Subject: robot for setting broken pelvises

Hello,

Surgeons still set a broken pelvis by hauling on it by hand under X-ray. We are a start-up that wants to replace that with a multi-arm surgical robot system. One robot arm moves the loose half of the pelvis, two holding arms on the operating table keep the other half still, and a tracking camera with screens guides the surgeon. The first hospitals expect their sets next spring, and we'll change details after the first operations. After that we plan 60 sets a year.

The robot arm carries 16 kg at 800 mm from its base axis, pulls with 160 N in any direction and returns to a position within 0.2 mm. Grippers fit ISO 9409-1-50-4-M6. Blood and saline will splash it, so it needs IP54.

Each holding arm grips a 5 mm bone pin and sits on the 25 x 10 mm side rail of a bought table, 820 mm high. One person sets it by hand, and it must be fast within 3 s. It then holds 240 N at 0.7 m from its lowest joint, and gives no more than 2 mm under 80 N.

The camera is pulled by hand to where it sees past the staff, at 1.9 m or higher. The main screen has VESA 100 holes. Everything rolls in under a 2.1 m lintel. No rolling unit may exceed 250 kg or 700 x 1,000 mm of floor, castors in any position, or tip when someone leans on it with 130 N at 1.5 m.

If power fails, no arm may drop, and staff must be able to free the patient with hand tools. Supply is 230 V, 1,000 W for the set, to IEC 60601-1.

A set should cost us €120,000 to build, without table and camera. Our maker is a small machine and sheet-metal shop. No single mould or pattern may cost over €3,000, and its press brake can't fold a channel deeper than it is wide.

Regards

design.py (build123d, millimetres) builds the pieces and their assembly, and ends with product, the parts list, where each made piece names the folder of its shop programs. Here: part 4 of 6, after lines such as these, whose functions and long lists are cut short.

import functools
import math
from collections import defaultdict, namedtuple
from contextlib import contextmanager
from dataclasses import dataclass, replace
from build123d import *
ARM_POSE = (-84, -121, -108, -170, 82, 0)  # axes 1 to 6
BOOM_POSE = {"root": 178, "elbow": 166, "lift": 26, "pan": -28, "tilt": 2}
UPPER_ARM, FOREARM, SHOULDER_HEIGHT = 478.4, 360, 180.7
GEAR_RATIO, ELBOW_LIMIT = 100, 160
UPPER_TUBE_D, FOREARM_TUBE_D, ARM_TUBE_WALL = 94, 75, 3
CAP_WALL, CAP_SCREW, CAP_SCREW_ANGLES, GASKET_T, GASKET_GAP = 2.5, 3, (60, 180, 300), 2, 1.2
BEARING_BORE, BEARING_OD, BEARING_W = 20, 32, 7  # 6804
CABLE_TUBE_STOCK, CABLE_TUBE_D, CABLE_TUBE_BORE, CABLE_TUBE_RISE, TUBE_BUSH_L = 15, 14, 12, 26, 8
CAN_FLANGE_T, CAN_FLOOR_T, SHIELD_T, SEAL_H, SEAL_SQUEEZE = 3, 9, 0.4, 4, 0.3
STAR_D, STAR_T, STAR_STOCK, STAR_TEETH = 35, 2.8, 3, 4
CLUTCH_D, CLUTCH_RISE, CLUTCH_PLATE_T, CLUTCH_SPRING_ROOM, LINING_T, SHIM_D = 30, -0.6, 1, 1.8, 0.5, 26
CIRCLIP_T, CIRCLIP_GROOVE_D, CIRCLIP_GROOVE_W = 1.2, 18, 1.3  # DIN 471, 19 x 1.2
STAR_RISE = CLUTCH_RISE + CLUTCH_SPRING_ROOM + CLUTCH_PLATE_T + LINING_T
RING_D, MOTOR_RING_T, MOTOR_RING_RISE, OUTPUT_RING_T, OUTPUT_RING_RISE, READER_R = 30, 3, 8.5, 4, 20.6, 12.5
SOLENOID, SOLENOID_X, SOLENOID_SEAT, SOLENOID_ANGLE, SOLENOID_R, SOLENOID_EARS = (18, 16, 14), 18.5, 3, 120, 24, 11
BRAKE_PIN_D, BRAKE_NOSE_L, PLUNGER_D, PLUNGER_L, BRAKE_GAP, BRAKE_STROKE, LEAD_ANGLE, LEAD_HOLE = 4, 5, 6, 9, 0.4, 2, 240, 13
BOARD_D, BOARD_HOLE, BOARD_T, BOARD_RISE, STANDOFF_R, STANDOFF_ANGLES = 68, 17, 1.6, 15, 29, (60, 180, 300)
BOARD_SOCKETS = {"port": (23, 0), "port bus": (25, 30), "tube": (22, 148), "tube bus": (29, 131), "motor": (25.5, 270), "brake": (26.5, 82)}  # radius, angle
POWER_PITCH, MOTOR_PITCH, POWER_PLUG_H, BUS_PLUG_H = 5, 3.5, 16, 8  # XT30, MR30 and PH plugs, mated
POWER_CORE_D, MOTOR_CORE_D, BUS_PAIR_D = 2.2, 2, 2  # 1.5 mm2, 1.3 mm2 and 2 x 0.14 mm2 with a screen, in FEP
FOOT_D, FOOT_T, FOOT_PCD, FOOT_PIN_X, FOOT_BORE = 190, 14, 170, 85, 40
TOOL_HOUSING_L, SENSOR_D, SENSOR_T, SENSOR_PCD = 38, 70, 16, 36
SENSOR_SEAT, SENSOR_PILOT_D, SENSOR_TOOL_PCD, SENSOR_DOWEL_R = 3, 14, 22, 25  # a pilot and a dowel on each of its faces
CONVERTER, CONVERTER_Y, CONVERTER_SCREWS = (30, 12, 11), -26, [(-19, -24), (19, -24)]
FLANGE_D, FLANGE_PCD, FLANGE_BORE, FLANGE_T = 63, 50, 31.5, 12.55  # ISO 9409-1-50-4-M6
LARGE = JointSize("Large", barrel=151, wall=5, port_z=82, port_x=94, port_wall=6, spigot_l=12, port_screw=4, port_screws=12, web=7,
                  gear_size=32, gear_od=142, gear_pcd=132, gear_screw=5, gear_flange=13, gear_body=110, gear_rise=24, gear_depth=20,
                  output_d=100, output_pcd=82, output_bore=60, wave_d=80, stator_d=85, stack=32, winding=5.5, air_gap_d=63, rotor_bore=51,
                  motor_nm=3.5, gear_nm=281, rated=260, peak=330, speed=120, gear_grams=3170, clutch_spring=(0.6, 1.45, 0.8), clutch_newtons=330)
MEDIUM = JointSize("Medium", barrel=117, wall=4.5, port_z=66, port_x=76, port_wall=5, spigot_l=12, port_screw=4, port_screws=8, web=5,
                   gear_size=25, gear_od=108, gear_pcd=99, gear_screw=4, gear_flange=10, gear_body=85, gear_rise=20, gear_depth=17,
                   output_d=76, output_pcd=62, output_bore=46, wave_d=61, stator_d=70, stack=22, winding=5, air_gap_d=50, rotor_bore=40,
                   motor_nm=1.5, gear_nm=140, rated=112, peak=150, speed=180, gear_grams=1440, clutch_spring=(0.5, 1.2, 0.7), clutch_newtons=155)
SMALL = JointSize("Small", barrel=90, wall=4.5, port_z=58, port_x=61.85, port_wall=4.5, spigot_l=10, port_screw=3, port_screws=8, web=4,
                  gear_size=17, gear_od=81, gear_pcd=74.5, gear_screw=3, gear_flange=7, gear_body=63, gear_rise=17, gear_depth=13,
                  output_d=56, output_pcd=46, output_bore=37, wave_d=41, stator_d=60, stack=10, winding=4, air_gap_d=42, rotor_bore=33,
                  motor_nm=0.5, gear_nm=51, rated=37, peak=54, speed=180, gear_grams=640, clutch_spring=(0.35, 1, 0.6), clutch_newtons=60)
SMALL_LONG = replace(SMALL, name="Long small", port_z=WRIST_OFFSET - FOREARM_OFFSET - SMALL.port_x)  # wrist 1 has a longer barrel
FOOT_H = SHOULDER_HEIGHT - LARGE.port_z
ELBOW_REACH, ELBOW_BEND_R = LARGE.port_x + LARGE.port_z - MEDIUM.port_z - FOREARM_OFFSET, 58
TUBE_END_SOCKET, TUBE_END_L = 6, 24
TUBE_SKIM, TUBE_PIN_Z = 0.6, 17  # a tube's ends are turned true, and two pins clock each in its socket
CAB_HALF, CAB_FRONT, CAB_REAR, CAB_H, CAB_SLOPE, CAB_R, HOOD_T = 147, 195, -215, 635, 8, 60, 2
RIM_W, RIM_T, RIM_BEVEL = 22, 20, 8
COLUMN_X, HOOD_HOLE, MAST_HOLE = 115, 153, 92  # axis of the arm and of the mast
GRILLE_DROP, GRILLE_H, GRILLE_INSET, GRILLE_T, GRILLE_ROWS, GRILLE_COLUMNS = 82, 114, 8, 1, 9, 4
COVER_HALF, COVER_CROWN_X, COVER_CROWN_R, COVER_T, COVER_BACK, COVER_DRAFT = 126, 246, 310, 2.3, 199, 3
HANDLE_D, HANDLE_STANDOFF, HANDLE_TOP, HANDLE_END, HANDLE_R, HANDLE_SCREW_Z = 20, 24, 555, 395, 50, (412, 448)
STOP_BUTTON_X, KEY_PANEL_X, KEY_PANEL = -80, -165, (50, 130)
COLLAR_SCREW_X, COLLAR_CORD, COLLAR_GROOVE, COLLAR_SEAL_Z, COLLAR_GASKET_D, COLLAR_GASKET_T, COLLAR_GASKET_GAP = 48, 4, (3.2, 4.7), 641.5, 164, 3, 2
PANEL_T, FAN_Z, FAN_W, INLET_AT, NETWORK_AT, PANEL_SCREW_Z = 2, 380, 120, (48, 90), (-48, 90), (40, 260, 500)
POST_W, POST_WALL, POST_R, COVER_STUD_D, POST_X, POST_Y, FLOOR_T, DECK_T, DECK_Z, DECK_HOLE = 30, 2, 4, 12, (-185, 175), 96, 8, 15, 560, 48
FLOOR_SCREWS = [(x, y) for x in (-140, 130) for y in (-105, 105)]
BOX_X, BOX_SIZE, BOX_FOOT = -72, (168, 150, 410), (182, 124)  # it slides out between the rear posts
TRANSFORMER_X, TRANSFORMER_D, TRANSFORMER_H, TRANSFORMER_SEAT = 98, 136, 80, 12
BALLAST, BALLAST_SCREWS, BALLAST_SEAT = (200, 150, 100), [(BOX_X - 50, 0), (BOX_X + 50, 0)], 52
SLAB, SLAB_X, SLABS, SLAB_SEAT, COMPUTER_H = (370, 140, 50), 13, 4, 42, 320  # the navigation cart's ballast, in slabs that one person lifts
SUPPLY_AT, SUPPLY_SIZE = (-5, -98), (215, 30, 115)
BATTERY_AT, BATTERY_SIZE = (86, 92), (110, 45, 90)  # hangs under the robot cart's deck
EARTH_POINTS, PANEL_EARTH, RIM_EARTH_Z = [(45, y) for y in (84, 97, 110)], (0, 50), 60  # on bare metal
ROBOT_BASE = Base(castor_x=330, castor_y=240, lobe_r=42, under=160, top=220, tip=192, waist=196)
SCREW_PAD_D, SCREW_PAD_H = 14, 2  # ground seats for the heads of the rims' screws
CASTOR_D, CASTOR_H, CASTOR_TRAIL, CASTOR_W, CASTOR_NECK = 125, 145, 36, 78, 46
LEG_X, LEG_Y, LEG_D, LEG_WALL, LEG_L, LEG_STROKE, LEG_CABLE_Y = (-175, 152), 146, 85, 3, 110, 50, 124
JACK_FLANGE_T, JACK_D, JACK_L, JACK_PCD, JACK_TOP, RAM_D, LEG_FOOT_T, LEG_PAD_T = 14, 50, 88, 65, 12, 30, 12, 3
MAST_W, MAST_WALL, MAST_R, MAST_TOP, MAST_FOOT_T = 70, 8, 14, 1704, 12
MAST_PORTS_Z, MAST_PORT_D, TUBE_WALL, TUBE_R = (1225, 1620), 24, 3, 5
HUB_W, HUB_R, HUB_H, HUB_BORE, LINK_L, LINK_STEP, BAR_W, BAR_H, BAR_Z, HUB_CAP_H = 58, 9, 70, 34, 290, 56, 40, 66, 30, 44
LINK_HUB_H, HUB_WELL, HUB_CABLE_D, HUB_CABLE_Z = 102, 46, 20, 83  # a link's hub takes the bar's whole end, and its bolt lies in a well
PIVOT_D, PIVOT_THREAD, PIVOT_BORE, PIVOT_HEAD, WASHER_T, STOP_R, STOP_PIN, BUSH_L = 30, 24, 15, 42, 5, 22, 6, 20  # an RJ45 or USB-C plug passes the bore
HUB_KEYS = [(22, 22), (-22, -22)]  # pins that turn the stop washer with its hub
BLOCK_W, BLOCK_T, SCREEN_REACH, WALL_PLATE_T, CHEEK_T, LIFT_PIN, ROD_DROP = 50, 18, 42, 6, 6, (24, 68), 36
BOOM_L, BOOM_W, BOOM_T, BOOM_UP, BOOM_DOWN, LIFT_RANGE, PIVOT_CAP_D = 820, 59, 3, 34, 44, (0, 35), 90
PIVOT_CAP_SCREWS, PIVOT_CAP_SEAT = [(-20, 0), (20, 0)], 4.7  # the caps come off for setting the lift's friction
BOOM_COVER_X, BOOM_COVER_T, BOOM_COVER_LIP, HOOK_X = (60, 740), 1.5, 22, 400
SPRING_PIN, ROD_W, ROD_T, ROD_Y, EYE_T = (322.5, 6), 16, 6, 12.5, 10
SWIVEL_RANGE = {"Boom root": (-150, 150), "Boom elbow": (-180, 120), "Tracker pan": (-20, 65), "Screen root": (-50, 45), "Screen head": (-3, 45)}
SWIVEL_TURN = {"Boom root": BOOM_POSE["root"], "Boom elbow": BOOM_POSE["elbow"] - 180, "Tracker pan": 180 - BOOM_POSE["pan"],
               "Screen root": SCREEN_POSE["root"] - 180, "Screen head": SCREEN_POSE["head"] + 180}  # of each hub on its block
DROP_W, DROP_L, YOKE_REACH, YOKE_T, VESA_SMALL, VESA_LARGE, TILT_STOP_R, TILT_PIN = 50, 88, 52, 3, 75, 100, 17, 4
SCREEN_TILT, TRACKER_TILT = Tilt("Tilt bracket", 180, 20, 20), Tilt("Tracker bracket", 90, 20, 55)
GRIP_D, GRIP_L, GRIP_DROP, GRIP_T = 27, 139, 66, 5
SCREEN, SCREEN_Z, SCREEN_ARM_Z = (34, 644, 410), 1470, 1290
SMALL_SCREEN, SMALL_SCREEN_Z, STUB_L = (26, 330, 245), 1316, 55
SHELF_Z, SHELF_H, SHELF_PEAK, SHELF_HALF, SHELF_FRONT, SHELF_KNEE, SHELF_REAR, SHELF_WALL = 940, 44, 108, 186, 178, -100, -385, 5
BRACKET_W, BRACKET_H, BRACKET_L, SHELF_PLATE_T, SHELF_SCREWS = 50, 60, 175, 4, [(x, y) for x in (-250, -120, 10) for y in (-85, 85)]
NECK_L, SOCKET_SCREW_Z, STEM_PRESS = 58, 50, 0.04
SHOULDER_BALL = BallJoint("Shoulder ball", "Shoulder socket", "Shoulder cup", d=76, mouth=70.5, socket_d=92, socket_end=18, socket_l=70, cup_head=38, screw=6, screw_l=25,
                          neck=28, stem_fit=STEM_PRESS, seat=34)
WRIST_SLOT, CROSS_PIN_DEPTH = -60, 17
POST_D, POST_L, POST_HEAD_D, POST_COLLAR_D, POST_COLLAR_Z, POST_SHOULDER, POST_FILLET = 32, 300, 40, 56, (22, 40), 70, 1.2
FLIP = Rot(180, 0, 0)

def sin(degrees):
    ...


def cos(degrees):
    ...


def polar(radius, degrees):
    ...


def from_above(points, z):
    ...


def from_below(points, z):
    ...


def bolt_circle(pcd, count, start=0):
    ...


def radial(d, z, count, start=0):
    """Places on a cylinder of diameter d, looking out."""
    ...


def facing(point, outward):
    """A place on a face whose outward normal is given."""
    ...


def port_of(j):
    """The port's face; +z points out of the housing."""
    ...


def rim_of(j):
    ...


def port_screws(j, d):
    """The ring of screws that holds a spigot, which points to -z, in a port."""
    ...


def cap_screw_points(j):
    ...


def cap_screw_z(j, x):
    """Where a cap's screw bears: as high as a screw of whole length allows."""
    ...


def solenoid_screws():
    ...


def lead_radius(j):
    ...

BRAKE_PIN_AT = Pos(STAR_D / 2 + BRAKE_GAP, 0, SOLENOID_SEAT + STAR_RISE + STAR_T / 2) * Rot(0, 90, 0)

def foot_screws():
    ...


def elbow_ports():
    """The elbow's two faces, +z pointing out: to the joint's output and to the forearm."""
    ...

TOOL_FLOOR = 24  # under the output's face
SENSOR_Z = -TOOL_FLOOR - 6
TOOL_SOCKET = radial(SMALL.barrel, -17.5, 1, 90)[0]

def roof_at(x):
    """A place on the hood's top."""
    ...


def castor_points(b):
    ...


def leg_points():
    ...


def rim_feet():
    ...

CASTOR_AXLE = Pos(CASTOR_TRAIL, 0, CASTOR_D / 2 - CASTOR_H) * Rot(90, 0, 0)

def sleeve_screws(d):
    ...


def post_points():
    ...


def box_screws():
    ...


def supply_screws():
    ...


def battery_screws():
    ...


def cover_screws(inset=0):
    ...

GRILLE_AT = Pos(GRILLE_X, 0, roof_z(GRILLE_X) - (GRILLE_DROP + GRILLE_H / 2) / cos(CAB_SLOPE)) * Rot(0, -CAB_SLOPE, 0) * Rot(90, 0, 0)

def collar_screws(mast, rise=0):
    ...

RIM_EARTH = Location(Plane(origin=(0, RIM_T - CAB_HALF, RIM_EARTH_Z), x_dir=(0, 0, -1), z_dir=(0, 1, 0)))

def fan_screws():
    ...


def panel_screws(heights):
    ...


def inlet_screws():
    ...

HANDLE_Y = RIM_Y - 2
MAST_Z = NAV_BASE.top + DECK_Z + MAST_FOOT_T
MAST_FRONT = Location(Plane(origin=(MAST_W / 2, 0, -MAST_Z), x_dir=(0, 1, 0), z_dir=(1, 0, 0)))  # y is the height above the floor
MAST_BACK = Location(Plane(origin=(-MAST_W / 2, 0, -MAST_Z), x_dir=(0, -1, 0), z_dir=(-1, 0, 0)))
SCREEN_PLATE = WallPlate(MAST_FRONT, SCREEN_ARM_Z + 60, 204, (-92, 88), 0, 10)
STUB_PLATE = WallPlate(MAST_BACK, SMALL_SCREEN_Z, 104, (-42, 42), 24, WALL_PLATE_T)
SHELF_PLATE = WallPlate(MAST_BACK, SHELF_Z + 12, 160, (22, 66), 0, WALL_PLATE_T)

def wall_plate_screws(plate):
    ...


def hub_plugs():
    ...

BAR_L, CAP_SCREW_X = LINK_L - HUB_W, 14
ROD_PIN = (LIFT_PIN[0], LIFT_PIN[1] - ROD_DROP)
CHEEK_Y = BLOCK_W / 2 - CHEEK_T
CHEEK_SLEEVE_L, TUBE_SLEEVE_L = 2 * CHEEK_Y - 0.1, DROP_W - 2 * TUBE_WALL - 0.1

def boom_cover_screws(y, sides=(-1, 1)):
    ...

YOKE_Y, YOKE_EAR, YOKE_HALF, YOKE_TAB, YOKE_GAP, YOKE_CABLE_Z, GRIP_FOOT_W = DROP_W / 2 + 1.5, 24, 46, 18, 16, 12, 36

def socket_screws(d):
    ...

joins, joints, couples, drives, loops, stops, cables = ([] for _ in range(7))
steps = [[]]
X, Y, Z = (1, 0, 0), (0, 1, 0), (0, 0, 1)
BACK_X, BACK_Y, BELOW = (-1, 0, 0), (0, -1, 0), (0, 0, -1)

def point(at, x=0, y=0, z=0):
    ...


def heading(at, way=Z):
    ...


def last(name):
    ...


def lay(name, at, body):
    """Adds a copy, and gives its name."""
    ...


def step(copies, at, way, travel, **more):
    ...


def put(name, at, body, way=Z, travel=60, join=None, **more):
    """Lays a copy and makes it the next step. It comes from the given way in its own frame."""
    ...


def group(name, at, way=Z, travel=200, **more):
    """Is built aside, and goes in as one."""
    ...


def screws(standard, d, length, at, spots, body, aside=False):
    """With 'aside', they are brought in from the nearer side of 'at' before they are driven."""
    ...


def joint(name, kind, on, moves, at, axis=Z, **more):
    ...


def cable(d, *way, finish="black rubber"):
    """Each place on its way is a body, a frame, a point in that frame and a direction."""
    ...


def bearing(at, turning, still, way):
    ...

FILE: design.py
# ---- Reduction arm

def slip_clutch(axis, j, size, floor, rotor):
    """The brake's star turns on the shaft. A disc spring presses it between linings and keyed plates, from a shim on the shaft's step to a circlip."""
    z, star_body = CLUTCH_RISE + CLUTCH_SPRING_ROOM, f"{axis} star"
    put(f"{size} clutch shim", floor * Pos(0, 0, CLUTCH_RISE), rotor, Z, 90)
    put(f"{size} clutch spring", floor * Pos(0, 0, z) * FLIP, rotor, BELOW, 90)
    plate, lining = ("Clutch plate", CLUTCH_PLATE_T, rotor), ("Clutch lining", LINING_T, rotor)
    for name, height, body in (plate, lining, ("Brake star", STAR_T, star_body), lining, plate, ("Circlip", CIRCLIP_T, rotor)):
        put(name, floor * Pos(0, 0, z), body, Z, 90)
        z += height
    joint(star_body, "hinge", rotor, star_body, floor * Pos(0, 0, STAR_RISE), holds_by=[last("Clutch lining"), last("Brake star")])


def socket_pin(socket, along=0):
    """A point of the drive board, so far along a socket's row of pins."""
    r, angle = BOARD_SOCKETS[socket]
    return (Rot(0, 0, angle) * Pos(r, along)).position


def into_plug(body, floor, start, pin, plug_h=POWER_PLUG_H):
    """A core rises at 'start', arches over the board and comes down into its plug."""
    top, over = BOARD_RISE + BOARD_T, (start + pin) / 2
    return [(body, floor, (start.X, start.Y, top + POWER_PLUG_H), Z), (body, floor, (over.X, over.Y, top + POWER_PLUG_H + 8), tuple(pin - start)),
            (body, floor, (pin.X, pin.Y, top + plug_h), BELOW)]


def arm_joint(axis, j, at, out, case, output, angle, limit=360):
    """One joint module: its housing lies at 'at' on the body 'case', its output flange at 'out' on the body 'output'."""
    size, rotor, floor = j.name.split()[-1].capitalize(), f"{axis} rotor", at * Pos(0, 0, j.floor_z)
    lead = polar(lead_radius(j), LEAD_ANGLE)
    housing = put(f"{j.name} housing", at, case)
    with group(f"{axis} motor", at, BELOW):
        can = put(f"{size} motor can", at, case)
        put("Wave spring", floor * Pos(0, 0, BEARING_W - CAN_FLOOR_T), case, BELOW, 120)
        stator = lay(f"{size} stator", at, case)
        step([stator, lay(f"{size} windings", at, case)], at, BELOW, 100)
        with group(f"{axis} shaft", at, BELOW):
            shaft = put(f"{size} rotor shaft", at, rotor)
            magnets = put(f"{size} rotor", at, rotor, Z, 100, (shaft, "glue"))
            rear = bearing(floor * Pos(0, 0, -CAN_FLOOR_T), rotor, case, Z)
            put("Cable tube bush", floor * Pos(0, 0, MOTOR_RING_RISE + MOTOR_RING_T - TUBE_BUSH_L), rotor, Z, 20, (shaft, "press"))
        put(f"{size} grease shield", at * Pos(0, 0, j.seat_z + j.gear_depth + 0.5 - SHIELD_T), case, BELOW, 60, (can, "glue"))
    gear = [lay(f"{size} gear housing", at, case), lay(f"{size} gear output", out, output), lay(f"{size} wave generator", at, rotor)]
    step(gear, at, BELOW, 100)
    screws("ISO4762", j.gear_screw, j.gear_screw_l, at, from_below(bolt_circle(j.gear_pcd, 12, 15), j.seat_z - j.gear_flange), case)
    put(f"{size} joint seal", at, case, BELOW, 40, (housing, "press"))
    with group(f"{axis} output", at, BELOW):
        flange = put(f"{size} output flange", out, output)
        front = bearing(out * Pos(0, 0, j.web + 1.5), rotor, output, Z)
        tube = put(f"{size} cable tube", out, output, Z, 40, (flange, "glue"))
        put("Harness grommet", out * Pos(0, 0, -1.5) * FLIP, output, Z, 40, (flange, "press"))
    screws("ISO4762", j.gear_screw, j.output_screw_l, out, from_below(bolt_circle(j.output_pcd, 12), -1.5), output)
    joins.extend([[stator, can, "glue"], [gear[2], shaft, "glue"], [rear[0], shaft, "press"], [front[0], shaft, "press"], [front[1], flange, "press"]])
    slip_clutch(axis, j, size, floor, rotor)
    put("Motor encoder ring", floor * Pos(0, 0, MOTOR_RING_RISE), rotor, Z, 90, (shaft, "clamp"))  # comes off for changing linings and shim
    put("Lead grommet", floor * Pos(*lead), case, Z, 90, (can, "press"))
    solenoid, brake = floor * Rot(0, 0, SOLENOID_ANGLE) * Pos(0, 0, -SOLENOID_SEAT), f"{axis} brake"
    coil_and_pin = [lay("Brake solenoid", solenoid, case), lay("Brake pin", solenoid * BRAKE_PIN_AT, brake)]
    step(coil_and_pin, at, Z, 90)
    screws("ISO4762", 2.5, 6, floor, from_above(solenoid_screws(), 1.5 - SOLENOID_SEAT), case)
    posts = [polar(STANDOFF_R, a) for a in STANDOFF_ANGLES]
    step([lay("Standoff", floor * Pos(x, y), case) for x, y in posts], at, Z, 90)
    top = floor * Pos(0, 0, BOARD_RISE + BOARD_T)
    with group(f"{axis} board", at, Z, 90):
        board = put("Drive board", floor * Pos(0, 0, BOARD_RISE), case)
        put("Encoder reader", floor * Rot(0, 0, 180) * Pos(READER_R, 0, BOARD_RISE) * FLIP, case, Z, 20, (board, "solder"))
        for side in (0, 180):  # two heads, whose mean is free of the ring's run-out
            put("Encoder reader", top * Rot(0, 0, side) * Pos(READER_R, 0), case, Z, 20, (board, "solder"))
    screws("ISO4762", 3, 6, top, from_above(posts, 0), case)
    put("Output encoder ring", out * Pos(0, 0, j.floor_z + OUTPUT_RING_RISE), output, Z, 90, (tube, "clamp"))  # comes off for changing the board
    put(f"{size} gasket", at * Location(rim_of(j)), case)
    put(f"{size} cap", at * Pos(0, 0, j.port_z - SMALL.port_z if j is SMALL_LONG else 0), case)
    screws("ISO4762", CAP_SCREW, 16, at, [Pos(x, y, cap_screw_z(j, x)) for x, y in cap_screw_points(j)], case)

    moves_case = axis in ("base", "shoulder")
    joint(axis, "hinge", *((output, case) if moves_case else (case, output)), at, range=[-limit - angle, limit - angle])
    joint(rotor, "hinge", case, rotor, at)
    couples.append({"follows": rotor, "drive": axis, "ratio": GEAR_RATIO if moves_case else -GEAR_RATIO, "between": [gear[2], gear[1]], "unit": True})
    drives.append({"joint": axis, "by": [stator, magnets], "rated": j.rated, "peak": j.peak, "speed": j.speed, "brake": True})
    joint(brake, "slide", case, brake, solenoid * BRAKE_PIN_AT, BELOW, range=[0, BRAKE_STROKE])
    drives.append({"joint": brake, "by": coil_and_pin, "rated": 2, "peak": 4, "speed": 1500})  # 2 N throw the pin home in 2.2 ms; a gap is open for 3.4
    for phase in (-1, 0, 1):
        hole, edge = ((Rot(0, 0, LEAD_ANGLE) * Pos(r, -phase * 1.1 * MOTOR_CORE_D)).position for r in (lead_radius(j), BOARD_D / 2 + 2))
        cable(MOTOR_CORE_D, (case, at, (hole.X, hole.Y, j.stack_z + j.stack + j.winding), Z), (case, floor, (hole.X, hole.Y, 0), Z), (case, floor, (edge.X, edge.Y, BOARD_RISE + BOARD_T), Z),
              *into_plug(case, floor, edge, socket_pin("motor", phase * MOTOR_PITCH)))
    for side in (-1, 1):  # the brake's lead comes round the board's edge too, and is plugged in from above
        edge = Vector(*polar(BOARD_D / 2 + 2, SOLENOID_ANGLE - 22 + side))
        cable(1, (case, solenoid, (SOLENOID_X + 14 + side, -SOLENOID[1] / 2, SOLENOID[2] / 2), BACK_Y), (case, floor, (edge.X, edge.Y, BOARD_RISE - 5), Z),
              *into_plug(case, floor, edge, socket_pin("brake", -side), BUS_PLUG_H))


def core_plug(socket, core):
    """Where a core of the harness ends, and how high its plug stands. Cores -1 and 1 carry the 48 V, core 0 is the bus pair."""
    return (socket_pin(socket, core * POWER_PITCH / 2), POWER_PLUG_H) if core else (socket_pin(f"{socket} bus"), BUS_PLUG_H)


def through_joint(j, at, case, output, core):
    """A core of the harness from the output's side through the hollow shaft to the board."""
    lane = Vector(*polar(2, BOARD_SOCKETS["tube"][1] + 120 * core))
    return [(output, at, (lane.X, lane.Y, -4), Z), (output, at, (lane.X, lane.Y, j.floor_z), Z), *into_plug(case, at * Pos(0, 0, j.floor_z), lane, *core_plug("tube", core))]


def to_port(j, at, case, core):
    """A core of the harness from the board, over its edge, to the middle of the port."""
    pin, plug_h = core_plug("port", core)
    arch_out = backward(into_plug(case, at * Pos(0, 0, j.floor_z), Vector(BOARD_D / 2 + 3.5, min(pin.Y, 7)), pin, plug_h))
    return [*arch_out, (case, at, (max(j.stator_d / 2 + 8, BOARD_D / 2 + 5), min(pin.Y, 5), j.floor_z + BOARD_RISE), (0.4, 0, -1)),
            (case, at, (j.port_x - 6, 2 * core, j.port_z + 3 * (not core)), X)]


def backward(way):
    return [(body, at, p, tuple(-v for v in to)) for body, at, p, to in way[::-1]]


def close_port(j, at, body, around):
    screws("ISO10642", j.port_screw, j.port_screw_l, at, port_screws(j, j.port_d), body)
    band = lay(f"{j.name.split()[-1].capitalize()} band", at, body)
    steps[-1].append({"put": [band], "in_place": "threaded"})  # it is stretched over the joint and holds by its own tension
    joins.append([band, around, "press"])


def link_tube(name, d, body, start, far):
    """A tube bonded and pinned into its two ends."""
    tube = put(name, start * Pos(0, 0, TUBE_END_SOCKET), body)
    for end, at in (("root", start), ("tip", far)):
        collar = put(f"{name} {end}", at, body, BELOW, 40, (tube, "glue"))
        for spot in radial(d + 5, TUBE_PIN_Z, 2):
            joins.append([put("Hardened pin 4x8", at * spot * FLIP, body, BELOW, 40, (collar, "press")), tube, "press"])


def reduction_arm(foot):
    q, wrist_port = ARM_POSE, port_of(SMALL).inverse()
    out1 = foot * Pos(0, 0, FOOT_H)
    j1 = out1 * Rot(0, 0, q[0])
    out2 = j1 * port_of(LARGE)
    j2 = out2 * Rot(0, 0, q[1])
    j3 = j2 * Pos(UPPER_ARM, 0, LARGE.port_z - MEDIUM.port_z) * Rot(0, 0, 180)
    out3 = j3 * Rot(0, 0, q[2])
    j4 = out3 * Pos(-FOREARM, 0, SMALL_LONG.port_z - ELBOW_REACH) * FLIP
    out4 = j4 * Rot(0, 0, q[3])
    j5 = out4 * wrist_port
    out5 = j5 * Rot(0, 0, q[4])
    j6 = out5 * wrist_port
    out6 = j6 * Rot(0, 0, q[5])

    with group("joint 1", j1):
        arm_joint("base", LARGE, j1, out1, "shoulder link", "frame", q[0])
    close_port(LARGE, out1, "frame", "Arm foot-1")
    with group("joint 2", j2):
        arm_joint("shoulder", LARGE, j2, out2, "upper arm", "shoulder link", q[1])
    close_port(LARGE, out2, "shoulder link", "Large housing-1")
    with group("upper arm tube", j2 * port_of(LARGE)):
        link_tube("Upper arm tube", UPPER_TUBE_D, "upper arm", j2 * port_of(LARGE), j3 * port_of(MEDIUM))
    close_port(LARGE, j2 * port_of(LARGE), "upper arm", "Large housing-2")
    with group("joint 3", j3, BACK_X):
        arm_joint("elbow", MEDIUM, j3, out3, "upper arm", "forearm", q[2], ELBOW_LIMIT)
    close_port(MEDIUM, j3 * port_of(MEDIUM), "upper arm", "Medium housing-1")
    elbow = put("Elbow casting", out3, "forearm", BELOW)
    close_port(MEDIUM, out3, "forearm", elbow)
    start = out3 * elbow_ports()[1]
    with group("forearm tube", start):
        link_tube("Forearm tube", FOREARM_TUBE_D, "forearm", start, j4 * port_of(SMALL_LONG))
    close_port(MEDIUM, start, "forearm", elbow)
    wrists = (("wrist 1", SMALL_LONG, j4, out4, "forearm", "wrist 1 link", "Long small housing-1"), ("wrist 2", SMALL, j5, out5, "wrist 1 link", "wrist 2 link", "Small housing-1"),
              ("wrist 3", SMALL, j6, out6, "wrist 2 link", "tool", "Small housing-2"))
    for angle, (axis, j, at, out, case, output, housing) in zip(q[3:], wrists):
        with group(f"{axis} joint", at, BACK_X):
            arm_joint(axis, j, at, out, case, output, angle)
        close_port(j, at * port_of(j), case, housing)
    flange = out6 * Pos(0, 0, SENSOR_Z - SENSOR_T - FLANGE_T) * FLIP
    with group("tool end", out6, BELOW):
        housing = put("Tool housing", out6, "tool")
        with group("force sensor", out6, BELOW, 60):
            sensor = put("Force sensor", out6 * Pos(0, 0, SENSOR_Z), "tool")
            put("Dowel 6x10", out6 * Pos(-SENSOR_DOWEL_R, 0, SENSOR_Z - 5), "tool", Z, 20, (sensor, "press"))
            put("Dowel 6x10", out6 * Pos(SENSOR_DOWEL_R, 0, SENSOR_Z - SENSOR_T - 5), "tool", BELOW, 20, (sensor, "press"))
        screws("ISO4762", 4, 12, out6, from_above(bolt_circle(SENSOR_PCD, 6), -TOOL_FLOOR), "tool")
        put("Tool converter", out6 * Pos(0, 0, -TOOL_FLOOR), "tool")
        screws("ISO4762", 3, 6, out6, from_above(CONVERTER_SCREWS, 1 - TOOL_FLOOR), "tool")
        put("M8 socket", out6 * TOOL_SOCKET, "tool", join=(housing, "glue"))
        plate = put("Tool flange", flange, "tool")
        screws("ISO4762", 4, 12, flange, from_above(bolt_circle(SENSOR_TOOL_PCD, 6, 30), -8), "tool")
        put("Dowel 6x10", flange * Pos(0, FLANGE_PCD / 2, -6), "tool", join=(plate, "press"))
        put("Gripper adapter", flange, "tool")
        screws("ISO4762", 6, 16, flange, from_above(bolt_circle(FLANGE_PCD, 4, 45), 9), "tool")
    close_port(SMALL, out6, "tool", housing)

    box = foot * Pos(-COLUMN_X, 0, -DECK_Z)
    terminal = lambda x: (x, CONVERTER_Y + CONVERTER[1] / 2, 7 - TOOL_FLOOR)
    for core, d, finish in ((-1, POWER_CORE_D, "red plastic"), (1, POWER_CORE_D, "black plastic"), (0, BUS_PAIR_D, "yellow plastic")):
        run, shaft, port = functools.partial(cable, d, finish=finish), functools.partial(through_joint, core=core), functools.partial(to_port, core=core)
        run(("frame", box, (BOX_X + BOX_SIZE[0] / 2, 3 * core, 400), X), ("frame", foot, (0, 3 * core, -50), Z), *shaft(LARGE, j1, "shoulder link", "frame"))
        run(*port(LARGE, j1, "shoulder link"), *shaft(LARGE, j2, "upper arm", "shoulder link"))
        run(*port(LARGE, j2, "upper arm"), *backward(port(MEDIUM, j3, "upper arm")))
        run(*backward(shaft(MEDIUM, j3, "upper arm", "forearm")), ("forearm", start, (0, 3 * core, 0), Z), *backward(port(SMALL_LONG, j4, "forearm")))
        run(*backward(shaft(SMALL, j4, "forearm", "wrist 1 link")), *backward(port(SMALL, j5, "wrist 1 link")))
        run(*backward(shaft(SMALL, j5, "wrist 1 link", "wrist 2 link")), *backward(port(SMALL, j6, "wrist 2 link")))
        run(*backward(shaft(SMALL, j6, "wrist 2 link", "tool")), ("tool", out6, terminal(2 * core), BACK_Y) if core else ("tool", out6, (0, 0, SENSOR_Z), BELOW))
    cable(2, ("tool", out6, terminal(-6), Y), ("tool", out6, (-3, -2, -TOOL_FLOOR - 2), BELOW), ("tool", out6, (-3, -2, SENSOR_Z), BELOW))
    cable(2, ("tool", out6, (0, 3.5, SENSOR_Z), Z), ("tool", out6, (0, 12, -17.5), Y), ("tool", out6 * TOOL_SOCKET, (0, 0, -8), Z))
    return flange


# ---- Carts

def cart(name, b, floor, body):
    """Base, frame and cabinet. The robot cart carries the arm's foot, the other the mast."""
    robot, cab = b is ROBOT_BASE, floor * Pos(0, 0, b.top)
    column, plate_top = cab * Pos(COLUMN_X, 0, DECK_Z), cab * Pos(0, 0, FLOOR_T)
    put(f"{name} base", floor, body)
    for k, (x, y) in enumerate(castor_points(b), 1):
        at, castor = floor * Pos(x, y, CASTOR_H), f"{name.lower()} castor {k}"
        step([lay("Castor stem", at, body), lay("Castor hood", at, castor), lay("Castor wheels", at * CASTOR_AXLE, castor + " wheels"),
              lay("Castor tyres", at * CASTOR_AXLE, castor + " wheels")], at, BELOW, 40)
        joint(castor, "hinge", body, castor, at)
        joint(castor + " wheels", "hinge", castor, castor + " wheels", at * CASTOR_AXLE)
    for k, (x, y) in enumerate(leg_points() if robot else [], 1):
        at, leg = floor * Pos(x, y, b.under - 2) * Rot(0, 0, 0 if y > 0 else 180), f"leg {k}"
        jack = [lay("Jack case", at, body), lay("Jack ram", at, leg)]
        step(jack, at, BELOW, 30)
        screws("ISO4762", 6, 25, at, from_below(bolt_circle(JACK_PCD, 3, 90), -JACK_FLANGE_T), body)
        put("Leg sleeve", at, body, BELOW, 130)
        screws("ISO10642", 3, 10, at, sleeve_screws(LEG_D), body)
        foot = put("Leg foot", at * Pos(0, 0, -LEG_L), leg, BELOW, 30)
        screws("ISO4762", 8, 16, at, [Pos(0, 0, 9 - LEG_L) * FLIP], leg)
        put("Leg pad", at * Pos(0, 0, -LEG_L - LEG_PAD_T), leg, BELOW, 20, (foot, "glue"))
        joint(leg, "slide", body, leg, at, BELOW, range=[0, LEG_STROKE])
        stops.extend({"joint": leg, "at": end, "between": jack[::-1]} for end in (0, LEG_STROKE))
        drives.append({"joint": leg, "by": jack, "rated": 1500, "peak": 2000, "speed": 5, "brake": True})
        hole, side = (x, math.copysign(LEG_CABLE_Y, y)), math.copysign(1, y)
        cable(4, (body, floor, (*hole, b.under - 2), Z), (body, cab, (*hole, 30), Z), (body, cab, (x - math.copysign(40, x), side * 124, 150), (-x, 0, 0)),
              (body, cab, (BOX_X + math.copysign(40, x), side * BOX_SIZE[1] / 2, 150), (0, -side, 0)))

    with group(f"{name} frame", cab):
        plate = put("Floor plate", cab, body)
        posts = [put("Frame post", plate_top * Pos(x, y), body, join=(plate, "weld")) for x, y in post_points()]
        deck = put("Deck plate", column * Pos(-COLUMN_X, 0, -DECK_T), body)
        joins.extend([deck, post, "weld"] for post in posts)
        for k, at in enumerate(cover_screws(COVER_T + 0.1)):
            put("Cover stud", cab * at * Rot(0, 0, 180 * (k < 2)), body, join=(posts[2 + (k > 1)], "weld"))
        put("Deck grommet", column * Pos(0, 0, -DECK_T) * FLIP, body, Z, 30, (deck, "press"))
    screws("ISO4762", 8, 20, plate_top, from_above(FLOOR_SCREWS, 0), body, True)
    under_box = plate_top * Pos(0, 0, BALLAST[2] if robot else SLABS * SLAB[2])
    under_transformer, battery = plate_top if robot else under_box, cab * Pos(*BATTERY_AT, DECK_Z - DECK_T) * FLIP
    if robot:
        put("Battery unit", battery, body, Z, 20)
        screws("ISO4762", 5, 8, cab, from_below(battery_screws(), DECK_Z - DECK_T - 2), body, 100)
        put("Ballast block", plate_top, body, BACK_X, 300)
        screws("ISO4762", 8, 60, plate_top, from_above(BALLAST_SCREWS, BALLAST_SEAT), body, 130)
    else:
        for k in range(SLABS):
            put("Ballast slab", plate_top * Pos(0, 0, k * SLAB[2]), body, BACK_X, 450)
        screws("ISO4762", 8, 200, under_box, from_above(BALLAST_SCREWS, SLAB_SEAT - SLAB[2]), body, 220)
    put("Arm controller" if robot else "Computer", under_box * Pos(BOX_X, 0), body, BACK_X, 300)
    screws("ISO4762", 5, 8, under_box, from_above(box_screws(), 2), body, True)
    put("Transformer", under_transformer * Pos(TRANSFORMER_X, 0), body, X, 300)
    put("Power supply", plate_top * Pos(*SUPPLY_AT), body, BACK_Y, 100)
    screws("ISO4762", 5, 8, plate_top, from_above(supply_screws(), 2), body, True)
    screws("ISO4762", 8, 20, under_transformer, [Pos(TRANSFORMER_X, 0, TRANSFORMER_SEAT)], body, TRANSFORMER_H + 30)
    step([lay("Earth terminal", plate_top * Pos(x, y), body) for x, y in EARTH_POINTS], cab, Y, 100)
    screws("ISO4762", 5, 8, plate_top, from_above(EARTH_POINTS, 1), body, True)
    if robot:
        for x in (-FOOT_PIN_X, FOOT_PIN_X):
            put("Dowel 8x20", column * Pos(x, 0, -12), body, join=(deck, "press"))
        put("Arm foot", column, body)
    else:
        with group("mast", column):
            mast_foot = put("Mast foot", column, body)
            mast = put("Mast", column * Pos(0, 0, MAST_FOOT_T), body, join=(mast_foot, "weld"))
            put("Mast cap", floor * Pos(COLUMN_X, 0, MAST_TOP + BLOCK_T), body, join=(mast, "weld"))
    screws("ISO4762", 8, 25, column, from_above(foot_screws(), FOOT_T if robot else MAST_FOOT_T), body)

    rear_rim = cab * Pos(CAB_REAR - RIM_W / 2, 0) * Rot(0, 0, 180)
    with group(f"{name} shell", cab, Z, 700 if robot else 1600):
        hood = put(f"{name} hood", cab, body)
        put("Front rim", cab * Pos(CAB_FRONT + RIM_W / 2, 0), body, join=(hood, "weld"), way=X)
        put("Rear rim", rear_rim, body, join=(hood, "weld"), way=X)
        put("Earth terminal", rear_rim * RIM_EARTH, body, Z, 20)
        screws("ISO4762", 5, 8, rear_rim * RIM_EARTH, [Pos(0, 0, 1)], body)
        put("Side grille", cab * GRILLE_AT * Pos(0, 0, CAB_HALF), body, Z, 20, (hood, "glue"))
        put("Side grille", cab * GRILLE_AT * Pos(0, 0, -CAB_HALF - GRILLE_T), body, BELOW, 20, (hood, "glue"))
        if robot:
            at = cab * roof_at(STOP_BUTTON_X)
            step([lay("Stop button", at, body), lay("Stop button head", at, body)], at, Z, 30)
            put("Stop contacts", at, body, BELOW, 30)
            put("Key panel", cab * roof_at(KEY_PANEL_X), body, Z, 20, (hood, "glue"))
    screws("ISO4762", 6, b.top - b.under + 15, floor, from_below(rim_feet(), b.under - SCREW_PAD_H), body)
    cover = put("Front cover", cab, body, X)
    for at in cover_screws():
        put("Cover washer", cab * at, body, Z, 10)
    screws("ISO7380", 4, 12, cab, cover_screws(-0.8), body)
    if robot:
        put("Collar gasket", cab * roof_at(COLUMN_X), body, heading(roof_at(COLUMN_X).inverse()), 200)
        with group("sealed collar", cab):
            put("Robot collar", cab, body)
            put("Collar seal", cab * Pos(COLUMN_X, 0, COLLAR_SEAL_Z), body, Z, 20)
    else:
        put("Navigation collar", cab, body, Z, 1100)
    screws("TAPPING", 3.5, 13, cab, collar_screws(not robot, 6), body)
    tape = put("Tongue tape", cab, body, X, 20, (cover, "glue"))
    put("Tongue", cab, body, X, 80, (tape, "glue"))

    rear = cab * Location(Plane(origin=(CAB_REAR - RIM_W, 0, 0), x_dir=BACK_Y, z_dir=BACK_X))
    outside = rear * Pos(0, 0, PANEL_T)
    with group(f"{name} back", rear):
        put("Rear panel", rear, body)
        put("Fan", rear * Pos(0, FAN_Z), body, BELOW)
        screws("ISO7380", 4, 10, outside, from_above(fan_screws(), 0), body)
        put("Mains inlet", rear * Pos(*INLET_AT), body, BELOW)
        screws("ISO7380", 3, 8, outside, from_above(inlet_screws(), 0), body)
        put("Earth terminal", rear * Pos(*PANEL_EARTH) * FLIP, body, Z, 20)
        screws("ISO7380", 5, 10, outside, [Pos(*PANEL_EARTH)], body)
        put("Lock nut M5", rear * Pos(*PANEL_EARTH, -1) * FLIP, body, Z, 20)
        put("Network socket", outside * Pos(*NETWORK_AT), body)
        put("Socket nut", rear * Pos(*NETWORK_AT, -3), body, BELOW)
    screws("ISO7380", 4, 10, outside, from_above(panel_screws(PANEL_SCREW_Z), 0), body)
    step([lay("Handle block", outside * Pos(y, sum(HANDLE_SCREW_Z) / 2), body) for y in (-HANDLE_Y, HANDLE_Y)], rear, Z, 40)
    put("Handle", cab * Pos(CAB_REAR - RIM_W - PANEL_T - HANDLE_STANDOFF - HANDLE_D / 2, 0) * Rot(0, 0, 180), body, X)
    screws("ISO10642", 5, 55, outside, from_above(panel_screws(HANDLE_SCREW_Z), HANDLE_STANDOFF + HANDLE_D), body)

    half, back, inlet = BOX_SIZE[1] / 2, BOX_X - BOX_SIZE[0] / 2, (CAB_REAR - RIM_W + 40, -INLET_AT[0], INLET_AT[1])
    cable(7, (body, cab, inlet, X), (body, cab, (-182, -48, 112), Z), (body, under_box, (-182, -48, 20), Z), (body, under_box, (-163, -66, 57), (0, -1, 0.6)),
          (body, under_box, (-130, -95, 72), X),
          (body, under_transformer, (30, -95, 162), X), (body, under_transformer, (TRANSFORMER_X, -45, TRANSFORMER_H), BELOW))
    earth_leads = (  # from rear panel, inlet and shell
        [(body, rear * Pos(*PANEL_EARTH) * FLIP, (-18, 0, 2), BACK_X), (body, cab, (-195, 48, 95), Z), (body, under_box, (-163, 78, 20), (1, 1, 0)), (body, under_box, (-100, 86, -18), (1, 0, -1))],
        [(body, cab, (inlet[0], inlet[1] + 10, inlet[2] - 12), X), (body, cab, (-183, -35, 92), Z), (body, under_box, (-182, -20, 7), (0, 1, 1)),
         (body, under_box, (-163, 78, 32), (1, 1, 0)), (body, under_box, (-100, 97, -8), (1, 0, -1))],
        [(body, rear_rim * RIM_EARTH, (-18, 0, 2), BACK_X), (body, cab, (-204, 117, 96), X), (body, cab, (-160, 115, 84), (1, 0, -0.6))])
    for lead, (x, y) in zip(earth_leads, EARTH_POINTS):
        cable(3, *lead, (body, plate_top, (x - 18, y, 2), X), finish="green plastic")
    cable(7, (body, under_transformer, (TRANSFORMER_X - 45, 0, TRANSFORMER_H), Z), (body, under_transformer, (BOX_X + BOX_SIZE[0] / 2, 0, 130), BACK_X))
    cable(5, (body, under_transformer, (TRANSFORMER_X - 30, -35, TRANSFORMER_H), Z), (body, under_transformer, (SUPPLY_AT[0] + 80, SUPPLY_AT[1] + 35, SUPPLY_SIZE[2] + 30), BACK_Y),
          (body, under_transformer, (SUPPLY_AT[0] + 95, SUPPLY_AT[1], SUPPLY_SIZE[2] + 5), BELOW), (body, plate_top, (SUPPLY_AT[0] + 95, SUPPLY_AT[1], SUPPLY_SIZE[2]), BELOW))
    cable(5, (body, plate_top, (BOX_X, SUPPLY_AT[1] - 5, SUPPLY_SIZE[2]), Z), (body, under_box, (BOX_X, SUPPLY_AT[1] - 5, 20), Z), (body, under_box, (BOX_X, -half, 44), Y))
    cable(3, (body, cab, (back, 50, 300), BACK_X), (body, rear, (-50, FAN_Z - FAN_W / 2, -12), Y))
    cable(5, (body, under_box, (back, 20, 57), BACK_X), (body, under_box, (back - 32, 26, 25), BELOW), (body, outside, (*NETWORK_AT, -14), Z))
    if robot:
        box_top = FLOOR_T + BALLAST[2] + BOX_SIZE[2]
        cable(5, (body, cab * roof_at(STOP_BUTTON_X), (0, 0, -43), BELOW), (body, cab, (STOP_BUTTON_X, 0, box_top), BELOW))
        cable(4, (body, cab * roof_at(KEY_PANEL_X), (0, 0, 0), BELOW), (body, cab, (back + 12, 0, box_top), BELOW))
        cable(6, (body, battery, (0, BATTERY_SIZE[1] / 2, 55), Y), (body, battery, (BOX_X + BOX_SIZE[0] / 2 - BATTERY_AT[0], 60, 55), BACK_X))
    return column


# ---- Mast, boom, screens and shelf

def stop_pin(face, block, body):
    return put("Hardened pin 6x20", face * Pos(-STOP_R, 0, WASHER_T - 0.3 - 20), body, Z, 25, (block, "press"))


def swivel(name, face, block, pin, washer, on, moves, hub_moves=True):
    """Closes a pivot: a wave spring under the hollow bolt presses the hub and its stop washer on the block, whose face is given."""
    put(f"{name.split()[0]} pivot spring", face * Pos(0, 0, WASHER_T + HUB_H), on if hub_moves else moves, Z, 100)
    put("Pivot bolt", face, on if hub_moves else moves, Z, 200)  # drawn tight on its shoulder, with threadlocker
    joint(name.lower(), "hinge", on, moves, face, Z if hub_moves else BELOW, range=list(SWIVEL_RANGE[name]), holds_by=[washer, block])
    stops.extend({"joint": name.lower(), "at": end, "between": [washer, pin]} for end in SWIVEL_RANGE[name])


def fit_hub(hub, at, body):
    put("Pivot bush", at, body, BELOW, 40, (hub, "press"))
    put("Pivot bush", at * Pos(0, 0, HUB_H - BUSH_L), body, Z, 120, (hub, "press"))
    for x, y in HUB_KEYS:
        put("Hardened pin 6x12", at * Pos(x, y, 0.3 - WASHER_T), body, BELOW, 20, (hub, "press"))


def far_hub(link):
    return link * Pos(LINK_L, 0, LINK_STEP + HUB_H) * Rot(0, 180, 0)


def swing_link(root, tip, face, block, on, body, tip_body, tip_block):
    """A level link between two swivels. tip_block builds what turns on its far hub, and gives its block."""
    turned = face * Rot(0, 0, SWIVEL_TURN[root])
    link = turned * Pos(0, 0, WASHER_T)
    pin, washer = stop_pin(face, block, on), put(f"{root} stop washer", turned, body, Z, 20)
    with group(body, link, Z, 20):
        bar = put("Link bar", link * Location(Plane(origin=(HUB_W / 2, 0, BAR_Z + BAR_H / 2), x_dir=Y, z_dir=X)), body)
        for hub, at in [(put("Link hub", at, body, BACK_X, 40, (bar, "weld")), at) for at in (link, far_hub(link))]:
            fit_hub(hub, at, body)
            for plug in hub_plugs():
                put("Hub plug", at * plug, body, Z, 20, (hub, "press"))
    swivel(root, face, block, pin, washer, on, body)
    turned = far_hub(link) * Pos(0, 0, -WASHER_T)
    face = turned * Rot(0, 0, -SWIVEL_TURN[tip])
    washer = put(f"{tip} stop washer", turned, body, BELOW, 20)
    with group(tip_body, face, BELOW, 20):
        block = tip_block(face * FLIP)
        pin = stop_pin(face, block, tip_body)
    swivel(tip, face, block, pin, washer, body, tip_body, False)
    for at in (link, far_hub(link)):
        put("Hub cap", at * Pos(0, 0, HUB_H), body)
        screws("ISO4762", 3, 8, at, [Pos(HUB_W / 2 + CAP_SCREW_X, 0, BAR_Z + BAR_H + 4)], body, 26)
    one_end = lambda at, bolt: [(bolt, at, (0, 0, -WASHER_T - BLOCK_T), Z), (body, at, (-4, 0, HUB_H + 6), Z), (body, at, (12, 0, HUB_H + 22), X),
                                (body, at, (HUB_W / 2, 0, HUB_CABLE_Z + 3), (1, 0, -0.6)), (body, at, (60, 0, HUB_H + 3), (1, 0, -0.2))]
    return face * FLIP, one_end(link, on) + backward(one_end(far_hub(link), tip_body))


def knuckle(at, body):
    block = put("Knuckle block", at * FLIP, body)
    cheeks = [put("Knuckle cheek", at * Pos(0, y) * Rot(90, 0, 0), body, Y, 40, (block, "weld")) for y in (BLOCK_W / 2, -CHEEK_Y)]
    axle_bushes(at * Pos(LIFT_PIN[0], 0, LIFT_PIN[1]), body, cheeks)
    return block


def across(at, y):
    """A place on a pin that runs along y; what is put there extends toward +y."""
    return at * Pos(0, y) * Rot(-90, 0, 0)


def axle_bushes(at, body, walls):
    for way, wall in zip((-1, 1), walls):
        put("Axle bush", at * Rot(way * 90, 0, 0) * Pos(0, 0, CHEEK_Y), body, Z, 20, (wall, "press"))


def friction_washers(at, body):
    return [put("Friction washer", at * Rot(way * 90, 0, 0) * Pos(0, 0, BLOCK_W / 2), body, Z, 20) for way in (-1, 1)]


def sleeve(name, at, length, body, frame, way):
    """Bears the friction bolt's clamping force between two walls."""
    step([lay(name, across(at, -length / 2), body)], frame, way, 60)


def friction_bolt(at, body):
    """The ground shoulder passes all four walls and ends inside the washer, so the nut sets the friction."""
    put("Shoulder screw", at * Rot(90, 0, 0) * Pos(0, 0, BOOM_W / 2), body, Z, 80)
    put("Axle washer", across(at, BOOM_W / 2), body, Z, 20)
    put("Lock nut M8", across(at, BOOM_W / 2 + 2), body, Z, 20)


def tilt_head(name, tube, tube_at, length, at, tilt, posed, on, body, carried):
    """Two brackets on a square tube, held by friction and stopped by a pin. 'carried' builds them with their load, and gives the left one."""
    sleeve("Tube sleeve", at, TUBE_SLEEVE_L, on, tube_at, Z)
    axle_bushes(at, on, [tube, tube])  # their ends keep the sleeve in line
    washers = friction_washers(at, on)
    with group(name, at, X, 80):
        yoke = carried()
    pin = put("Hardened pin 4x60", across(tube_at * Pos(0, 0, length - DROP_W / 2 - TILT_STOP_R), -30), on, Z, 70, (tube, "press"))
    friction_bolt(at, body)
    ends = [-tilt.up - posed, tilt.down - posed]
    joint(name, "hinge", on, body, at, Y, range=ends, holds_by=[washers[0], yoke])
    stops.extend({"joint": name, "at": end, "between": [yoke, pin]} for end in ends)


def wall_bracket(name, mast, plate, body, welded):
    """A plate with what is welded to it, screwed to the mast."""
    at = mast * plate.face * Pos(0, plate.z)
    with group(f"{name} bracket", at):
        first = put(f"{name} wall plate", at, body)
        second = welded(at * Pos(0, 0, plate.t))
        joins.append([second, first, "weld"])
    screws("ISO4762", 6, plate.t + 10, at, from_above(wall_plate_screws(plate), plate.t), body)
    return second


def vesa_screws(at, side, length, body, rows=(-1, 1)):
    screws("ISO4762", 4, length, at, [facing((0, y * side / 2, z * side / 2), BACK_X) for y in (-1, 1) for z in rows], body)

def tilt_brackets(tilt, at, body):
    pair = [lay(tilt.bracket, at, body), lay(tilt.bracket, at * FLIP, body)]
    step(pair, at, BACK_X, 30)
    return pair[0]


def shelf(mast, body):
    at = mast * Pos(-COLUMN_X, 0, SHELF_Z - MAST_Z)

    def bracket(plate):
        tube = put("Shelf bracket", plate * Pos(0, SHELF_Z - SHELF_PLATE.z - BRACKET_H / 2), body)
        put("Shelf plate", at, body, Z, 120, (tube, "weld"))
        return tube
    wall_bracket("Shelf", mast, SHELF_PLATE, body, bracket)
    put("Shelf", at, body, Z, 800)
    screws("ISO4762", 5, 12, at, from_below(SHELF_SCREWS, 0), body, True)


def screens(mast, body):
    for z, name in zip(MAST_PORTS_Z, ("Grommet", "Blind grommet")):
        put(name, mast * MAST_FRONT * Pos(0, z), body, Z, 20, ("Mast-1", "press"))
    stub_at = mast * STUB_PLATE.face * Pos(0, STUB_PLATE.z, WALL_PLATE_T) * Rot(0, 0, 90)
    stub = wall_bracket("Stub", mast, STUB_PLATE, body, lambda plate: put("Stub tube", stub_at, body))
    put("Grommet", stub_at, body, Z, STUB_L + 20, (last("Stub wall plate"), "press"))
    small = mast * Rot(0, 0, 180) * Pos(MAST_W / 2 + WALL_PLATE_T + STUB_L - DROP_W / 2, 0, SMALL_SCREEN_Z - MAST_Z)

    def small_screen():
        at = small * Pos(YOKE_REACH + YOKE_T, 0)
        step([lay("Small screen", at, "small screen"), lay("Small screen glass", at, "small screen")], at, X, 30)
        yoke = tilt_brackets(SCREEN_TILT, small, "small screen")
        vesa_screws(small * Pos(YOKE_REACH, 0), VESA_SMALL, 10, "small screen")
        return yoke
    tilt_head("small screen tilt", stub, stub_at, STUB_L, small, SCREEN_TILT, 0, body, "small screen", small_screen)

    root = mast * Pos(MAST_W / 2 + SCREEN_PLATE.t + SCREEN_REACH, 0, SCREEN_ARM_Z - MAST_Z) * Rot(0, 0, 180)
    block = wall_bracket("Screen", mast, SCREEN_PLATE, body, lambda plate: put("Screen block", root, body, BACK_X, 40))
    to_plate = Pos(SCREEN_REACH, 0, SCREEN_Z - SCREEN_ARM_Z - 2 * WASHER_T - LINK_STEP - HUB_H)

    def screen_head(at):
        tip = put("Screen block", at * FLIP, "screen")
        put("Screen plate", at * to_plate * Location(Plane.YZ), "screen", Z, 20, (tip, "weld"))
        return tip
    head, way = swing_link("Screen root", "Screen head", root, block, body, "screen link", "screen", screen_head)
    at = head * to_plate * Pos(WALL_PLATE_T, 0)
    step([lay("Screen", at, "screen"), lay("Screen glass", at, "screen")], at, X, 30)
    vesa_screws(head * to_plate, VESA_LARGE, 12, "screen")
    port = mast * MAST_FRONT * Pos(0, MAST_PORTS_Z[0])
    cable(5, *up_the_mast(mast, body, 7, MAST_PORTS_Z[0] - 40), (body, port, (0, 0, 0), Z), *way, ("screen", at, (0, 0, 10), X))
    cable(5, *up_the_mast(mast, body, -7, SMALL_SCREEN_Z - 40), (body, mast * MAST_BACK, (0, SMALL_SCREEN_Z, 0), Z), (body, small, (0, 0, YOKE_CABLE_Z), X),
          ("small screen", small, (YOKE_REACH + YOKE_T, 0, YOKE_CABLE_Z), X))


def up_the_mast(mast, body, x, height, y=0):
    """From the computer through the deck and up to a height above the floor."""
    return [(body, mast, (BOX_X + BOX_SIZE[0] / 2 - COLUMN_X, y, 2 * x - 240), X), (body, mast, (x, y, -60), Z), (body, mast, (x, y, height - MAST_Z), Z)]


def boom(mast, body):
    root, lift = mast * Pos(0, 0, MAST_TOP - MAST_Z + BLOCK_T), BOOM_POSE["lift"]
    base, way = swing_link("Boom root", "Boom elbow", root, "Mast cap-1", body, "boom link", "knuckle", lambda at: knuckle(at, "knuckle"))
    cheek = last("Knuckle cheek")
    pivot, rod_pin = base * Pos(LIFT_PIN[0], 0, LIFT_PIN[1]), base * Pos(ROD_PIN[0], 0, ROD_PIN[1])
    arm = pivot * Rot(0, -lift, 0)
    tip = arm * Pos(BOOM_L, 0) * Rot(0, lift, 0)
    head, far_pin, spring_pin = tip * Pos(LIFT_PIN[0], 0, -LIFT_PIN[1]) * Rot(0, 0, 180), tip * Pos(0, 0, -ROD_DROP), arm * Pos(SPRING_PIN[0], 0, SPRING_PIN[1])
    slope = math.degrees(math.atan2(SPRING_PIN[0] * sin(lift) + SPRING_PIN[1] * cos(lift) + ROD_DROP, SPRING_PIN[0] * cos(lift) - SPRING_PIN[1] * sin(lift)))
    strut, eye = rod_pin * Rot(0, 90 - slope, 0), spring_pin * Rot(0, lift - 90 - slope, 0)

    near_washers = friction_washers(pivot, "knuckle")
    with group("boom", base, Z, 140):
        channel = put("Boom half left", arm, "boom")
        put("Boom half right", arm, "boom", BACK_Y, 20, (channel, "weld"))
        step([lay("Gas spring tube", eye, "gas spring"), lay("Gas spring rod", strut, "gas spring rod")], arm, BELOW, 100)
        step([lay("Boom spacer", across(spring_pin, y), "boom") for y in (EYE_T / 2 + 0.1, 0.1 - BOOM_W / 2 + BOOM_T)], arm, BELOW, 100)
        put("Hardened pin 8x60", across(spring_pin, -30), "boom", Z, 70, (channel, "press"))
        with group("boom head", arm, BELOW, 120):
            block = knuckle(head, "head")
            far_cheek, pin = last("Knuckle cheek"), stop_pin(head * FLIP, block, "head")
            step([lay("Levelling rod", rod_pin * Rot(0, -lift, 0) * Pos(0, y) * Rot(90, 0, 0), "levelling rods") for y in (ROD_Y + ROD_T, -ROD_Y)], arm, BACK_X, 80)
            put("Long spacer", across(far_pin, 0.1 - ROD_Y), "head", BACK_X, 80)
            put("Hardened pin 8x50", across(far_pin, -BLOCK_W / 2), "head", Z, 60, (far_cheek, "press"))
            sleeve("Cheek sleeve", tip, CHEEK_SLEEVE_L, "head", head, Z)
            friction_washers(tip, "head")
        friction_bolt(tip, "boom")
    sleeve("Cheek sleeve", pivot, CHEEK_SLEEVE_L, "knuckle", base, BACK_X)
    friction_bolt(pivot, "boom")
    step([lay("Short spacer", across(rod_pin, y), "knuckle") for y in (EYE_T / 2 + 0.1, 0.1 - ROD_Y)], base, X, 100)
    stop = put("Hardened pin 8x60", across(rod_pin, -30), "knuckle", Z, 70, (cheek, "press"))
    put("Knuckle cover", base, "knuckle", BACK_X, 80, (cheek, "glue"))
    put("Knuckle cover", head, "head", BACK_X, 80, (far_cheek, "glue"))
    cover = put("Boom cover", arm, "boom", BELOW, 40)
    screws("ISO7380", 3, 5, arm, boom_cover_screws(BOOM_W / 2 + BOOM_COVER_T), "boom")
    put("Cable hook", arm * Pos(HOOK_X, 0), "boom", BELOW, 40, (cover, "glue"))
    for at in [arm * Pos(x, 0) * Rot(side * 90, 0, 0) * Pos(0, 0, BOOM_W / 2) for x in (0, BOOM_L) for side in (-1, 1)]:
        put("Pivot cap", at, "boom", Z, 30)
        screws("ISO4762", 3, 8, at, from_above(PIVOT_CAP_SCREWS, PIVOT_CAP_SEAT), "boom")
    ends = [end - lift for end in LIFT_RANGE]
    # The gas spring carries the weight, and the friction washers of both knuckles hold what is left; one of them is named
    joint("boom lift", "hinge", "knuckle", "boom", pivot, BACK_Y, range=ends, holds_by=[near_washers[0], channel])
    stops.extend({"joint": "boom lift", "at": end, "between": [channel, stop]} for end in ends)
    joint("head level", "hinge", "boom", "head", tip, Y)
    joint("levelling rods", "hinge", "knuckle", "levelling rods", rod_pin, BACK_Y)
    joint("gas spring eye", "hinge", "boom", "gas spring", spring_pin, Y)
    joint("gas spring", "slide", "gas spring", "gas spring rod", eye, range=[-16, 5])  # the part of its 100 mm stroke that the lift uses
    loops.append({"between": ["levelling rods", "head"], "at": point(far_pin), "axis": heading(tip, Y)})
    loops.append({"between": ["gas spring rod", "knuckle"], "at": point(rod_pin), "axis": heading(base, Y)})

    turned = head * FLIP * Rot(0, 0, SWIVEL_TURN["Tracker pan"])
    hub_at = turned * Pos(0, 0, WASHER_T)
    drop_at = hub_at * Pos(0, 0, HUB_H)
    washer = put("Tracker pan stop washer", turned, "pan", Z, 20)
    with group("pan", hub_at, Z, 20):
        hub = put("Pan hub", hub_at, "pan")
        drop = put("Drop tube", drop_at, "pan", Z, 20, (hub, "weld"))
        fit_hub(hub, hub_at, "pan")
    swivel("Tracker pan", head * FLIP, block, pin, washer, "head", "pan")
    at = drop_at * Pos(0, 0, DROP_L - DROP_W / 2) * FLIP * Rot(0, BOOM_POSE["tilt"], 0)
    bar = at * Pos(YOKE_REACH + YOKE_T, 0)

    def tracker():
        step([lay(name, bar, "tracker") for name in ("Tracker", "Tracker filters", "Tracker front", "Tracker camera")], at, X, 30)
        yoke = tilt_brackets(TRACKER_TILT, at, "tracker")
        vesa_screws(at * Pos(YOKE_REACH, 0), VESA_SMALL, 10, "tracker", [1])
        put("Grip bracket", at, "tracker", BELOW, 30)
        vesa_screws(at * Pos(YOKE_REACH - GRIP_T, 0), VESA_SMALL, 16, "tracker", [-1])
        put("Tracker grip", at * Pos(0, 0, -GRIP_DROP), "tracker", BELOW, 20)
        screws("ISO4762", 8, 16, at, [Pos(0, 0, GRIP_T - GRIP_DROP)], "tracker")
        return yoke
    tilt_head("tracker tilt", drop, drop_at, DROP_L, at, TRACKER_TILT, BOOM_POSE["tilt"], "pan", "tracker", tracker)
    cable(5, *up_the_mast(mast, body, 0, MAST_TOP - 60, 8), *way, ("knuckle", base, (0, 0, 58), Z), ("boom", arm, (20, 0, 20), X), ("boom", arm, (SPRING_PIN[0], 0, 24), X),
          ("boom", arm, (BOOM_L - 10, 0, 20), X), ("head", head, (0, 0, 58), BELOW), ("head", head, (0, 0, BLOCK_T), BELOW), ("head", drop_at, (0, 0, 12), Z),
          ("pan", drop_at, (DROP_W / 2, 0, DROP_L - DROP_W / 2 - 18), X), ("tracker", bar, (0, 0, YOKE_CABLE_Z), X))


# ---- Holding arm

def ball_post(ball_at, body):
    """Ball and post are pressed into the post's head and pinned on the bench. Post and head then pass through the socket's mouth."""
    at = ball_at * Pos(0, 0, -NECK_L)
    head = put("Post head", at, body)
    for name, place, way, pin_z in ((SHOULDER_BALL.ball, ball_at, Z, -CROSS_PIN_DEPTH), ("Post", at, BELOW, CROSS_PIN_DEPTH - POST_SHOULDER)):
        stub = put(name, place, body, way, 40, (head, "press"))
        put("Hardened pin 6x40", at * Pos(-POST_HEAD_D / 2, 0, pin_z) * Rot(0, 90, 0), body, Z, 40, (stub, "press"))


def ball_end(name, b, at, slot, ball_at, body, ball_body):
    """Closes a link's tube with ball and socket."""
    with group(f"{name} socket", at, BELOW, 80):
        put(b.socket, at * Rot(0, 0, slot), body)
        lean = (ball_at * Pos(0, 0, 1)).position - at.position, (at * Pos(0, 0, 1)).position - at.position
        turn = {"at": point(at), "axis": list(lean[0].cross(lean[1]).normalized()), "angle": round(lean[0].get_angle(lean[1]), 4)}
        if b is SHOULDER_BALL:
            with group(ball_body, at, Z, NECK_L + POST_L + b.socket_l + 10, turn=turn):
                ball_post(ball_at, ball_body)
        else:
            step([lay(b.ball, ball_at, ball_body)], at, Z, 160, turn=turn)
    screws("ISO10642", b.screw, b.screw_l, at, socket_screws(b.socket_d), body)  # loaded in shear; their tips keep the cup from turning
    return last(b.ball)
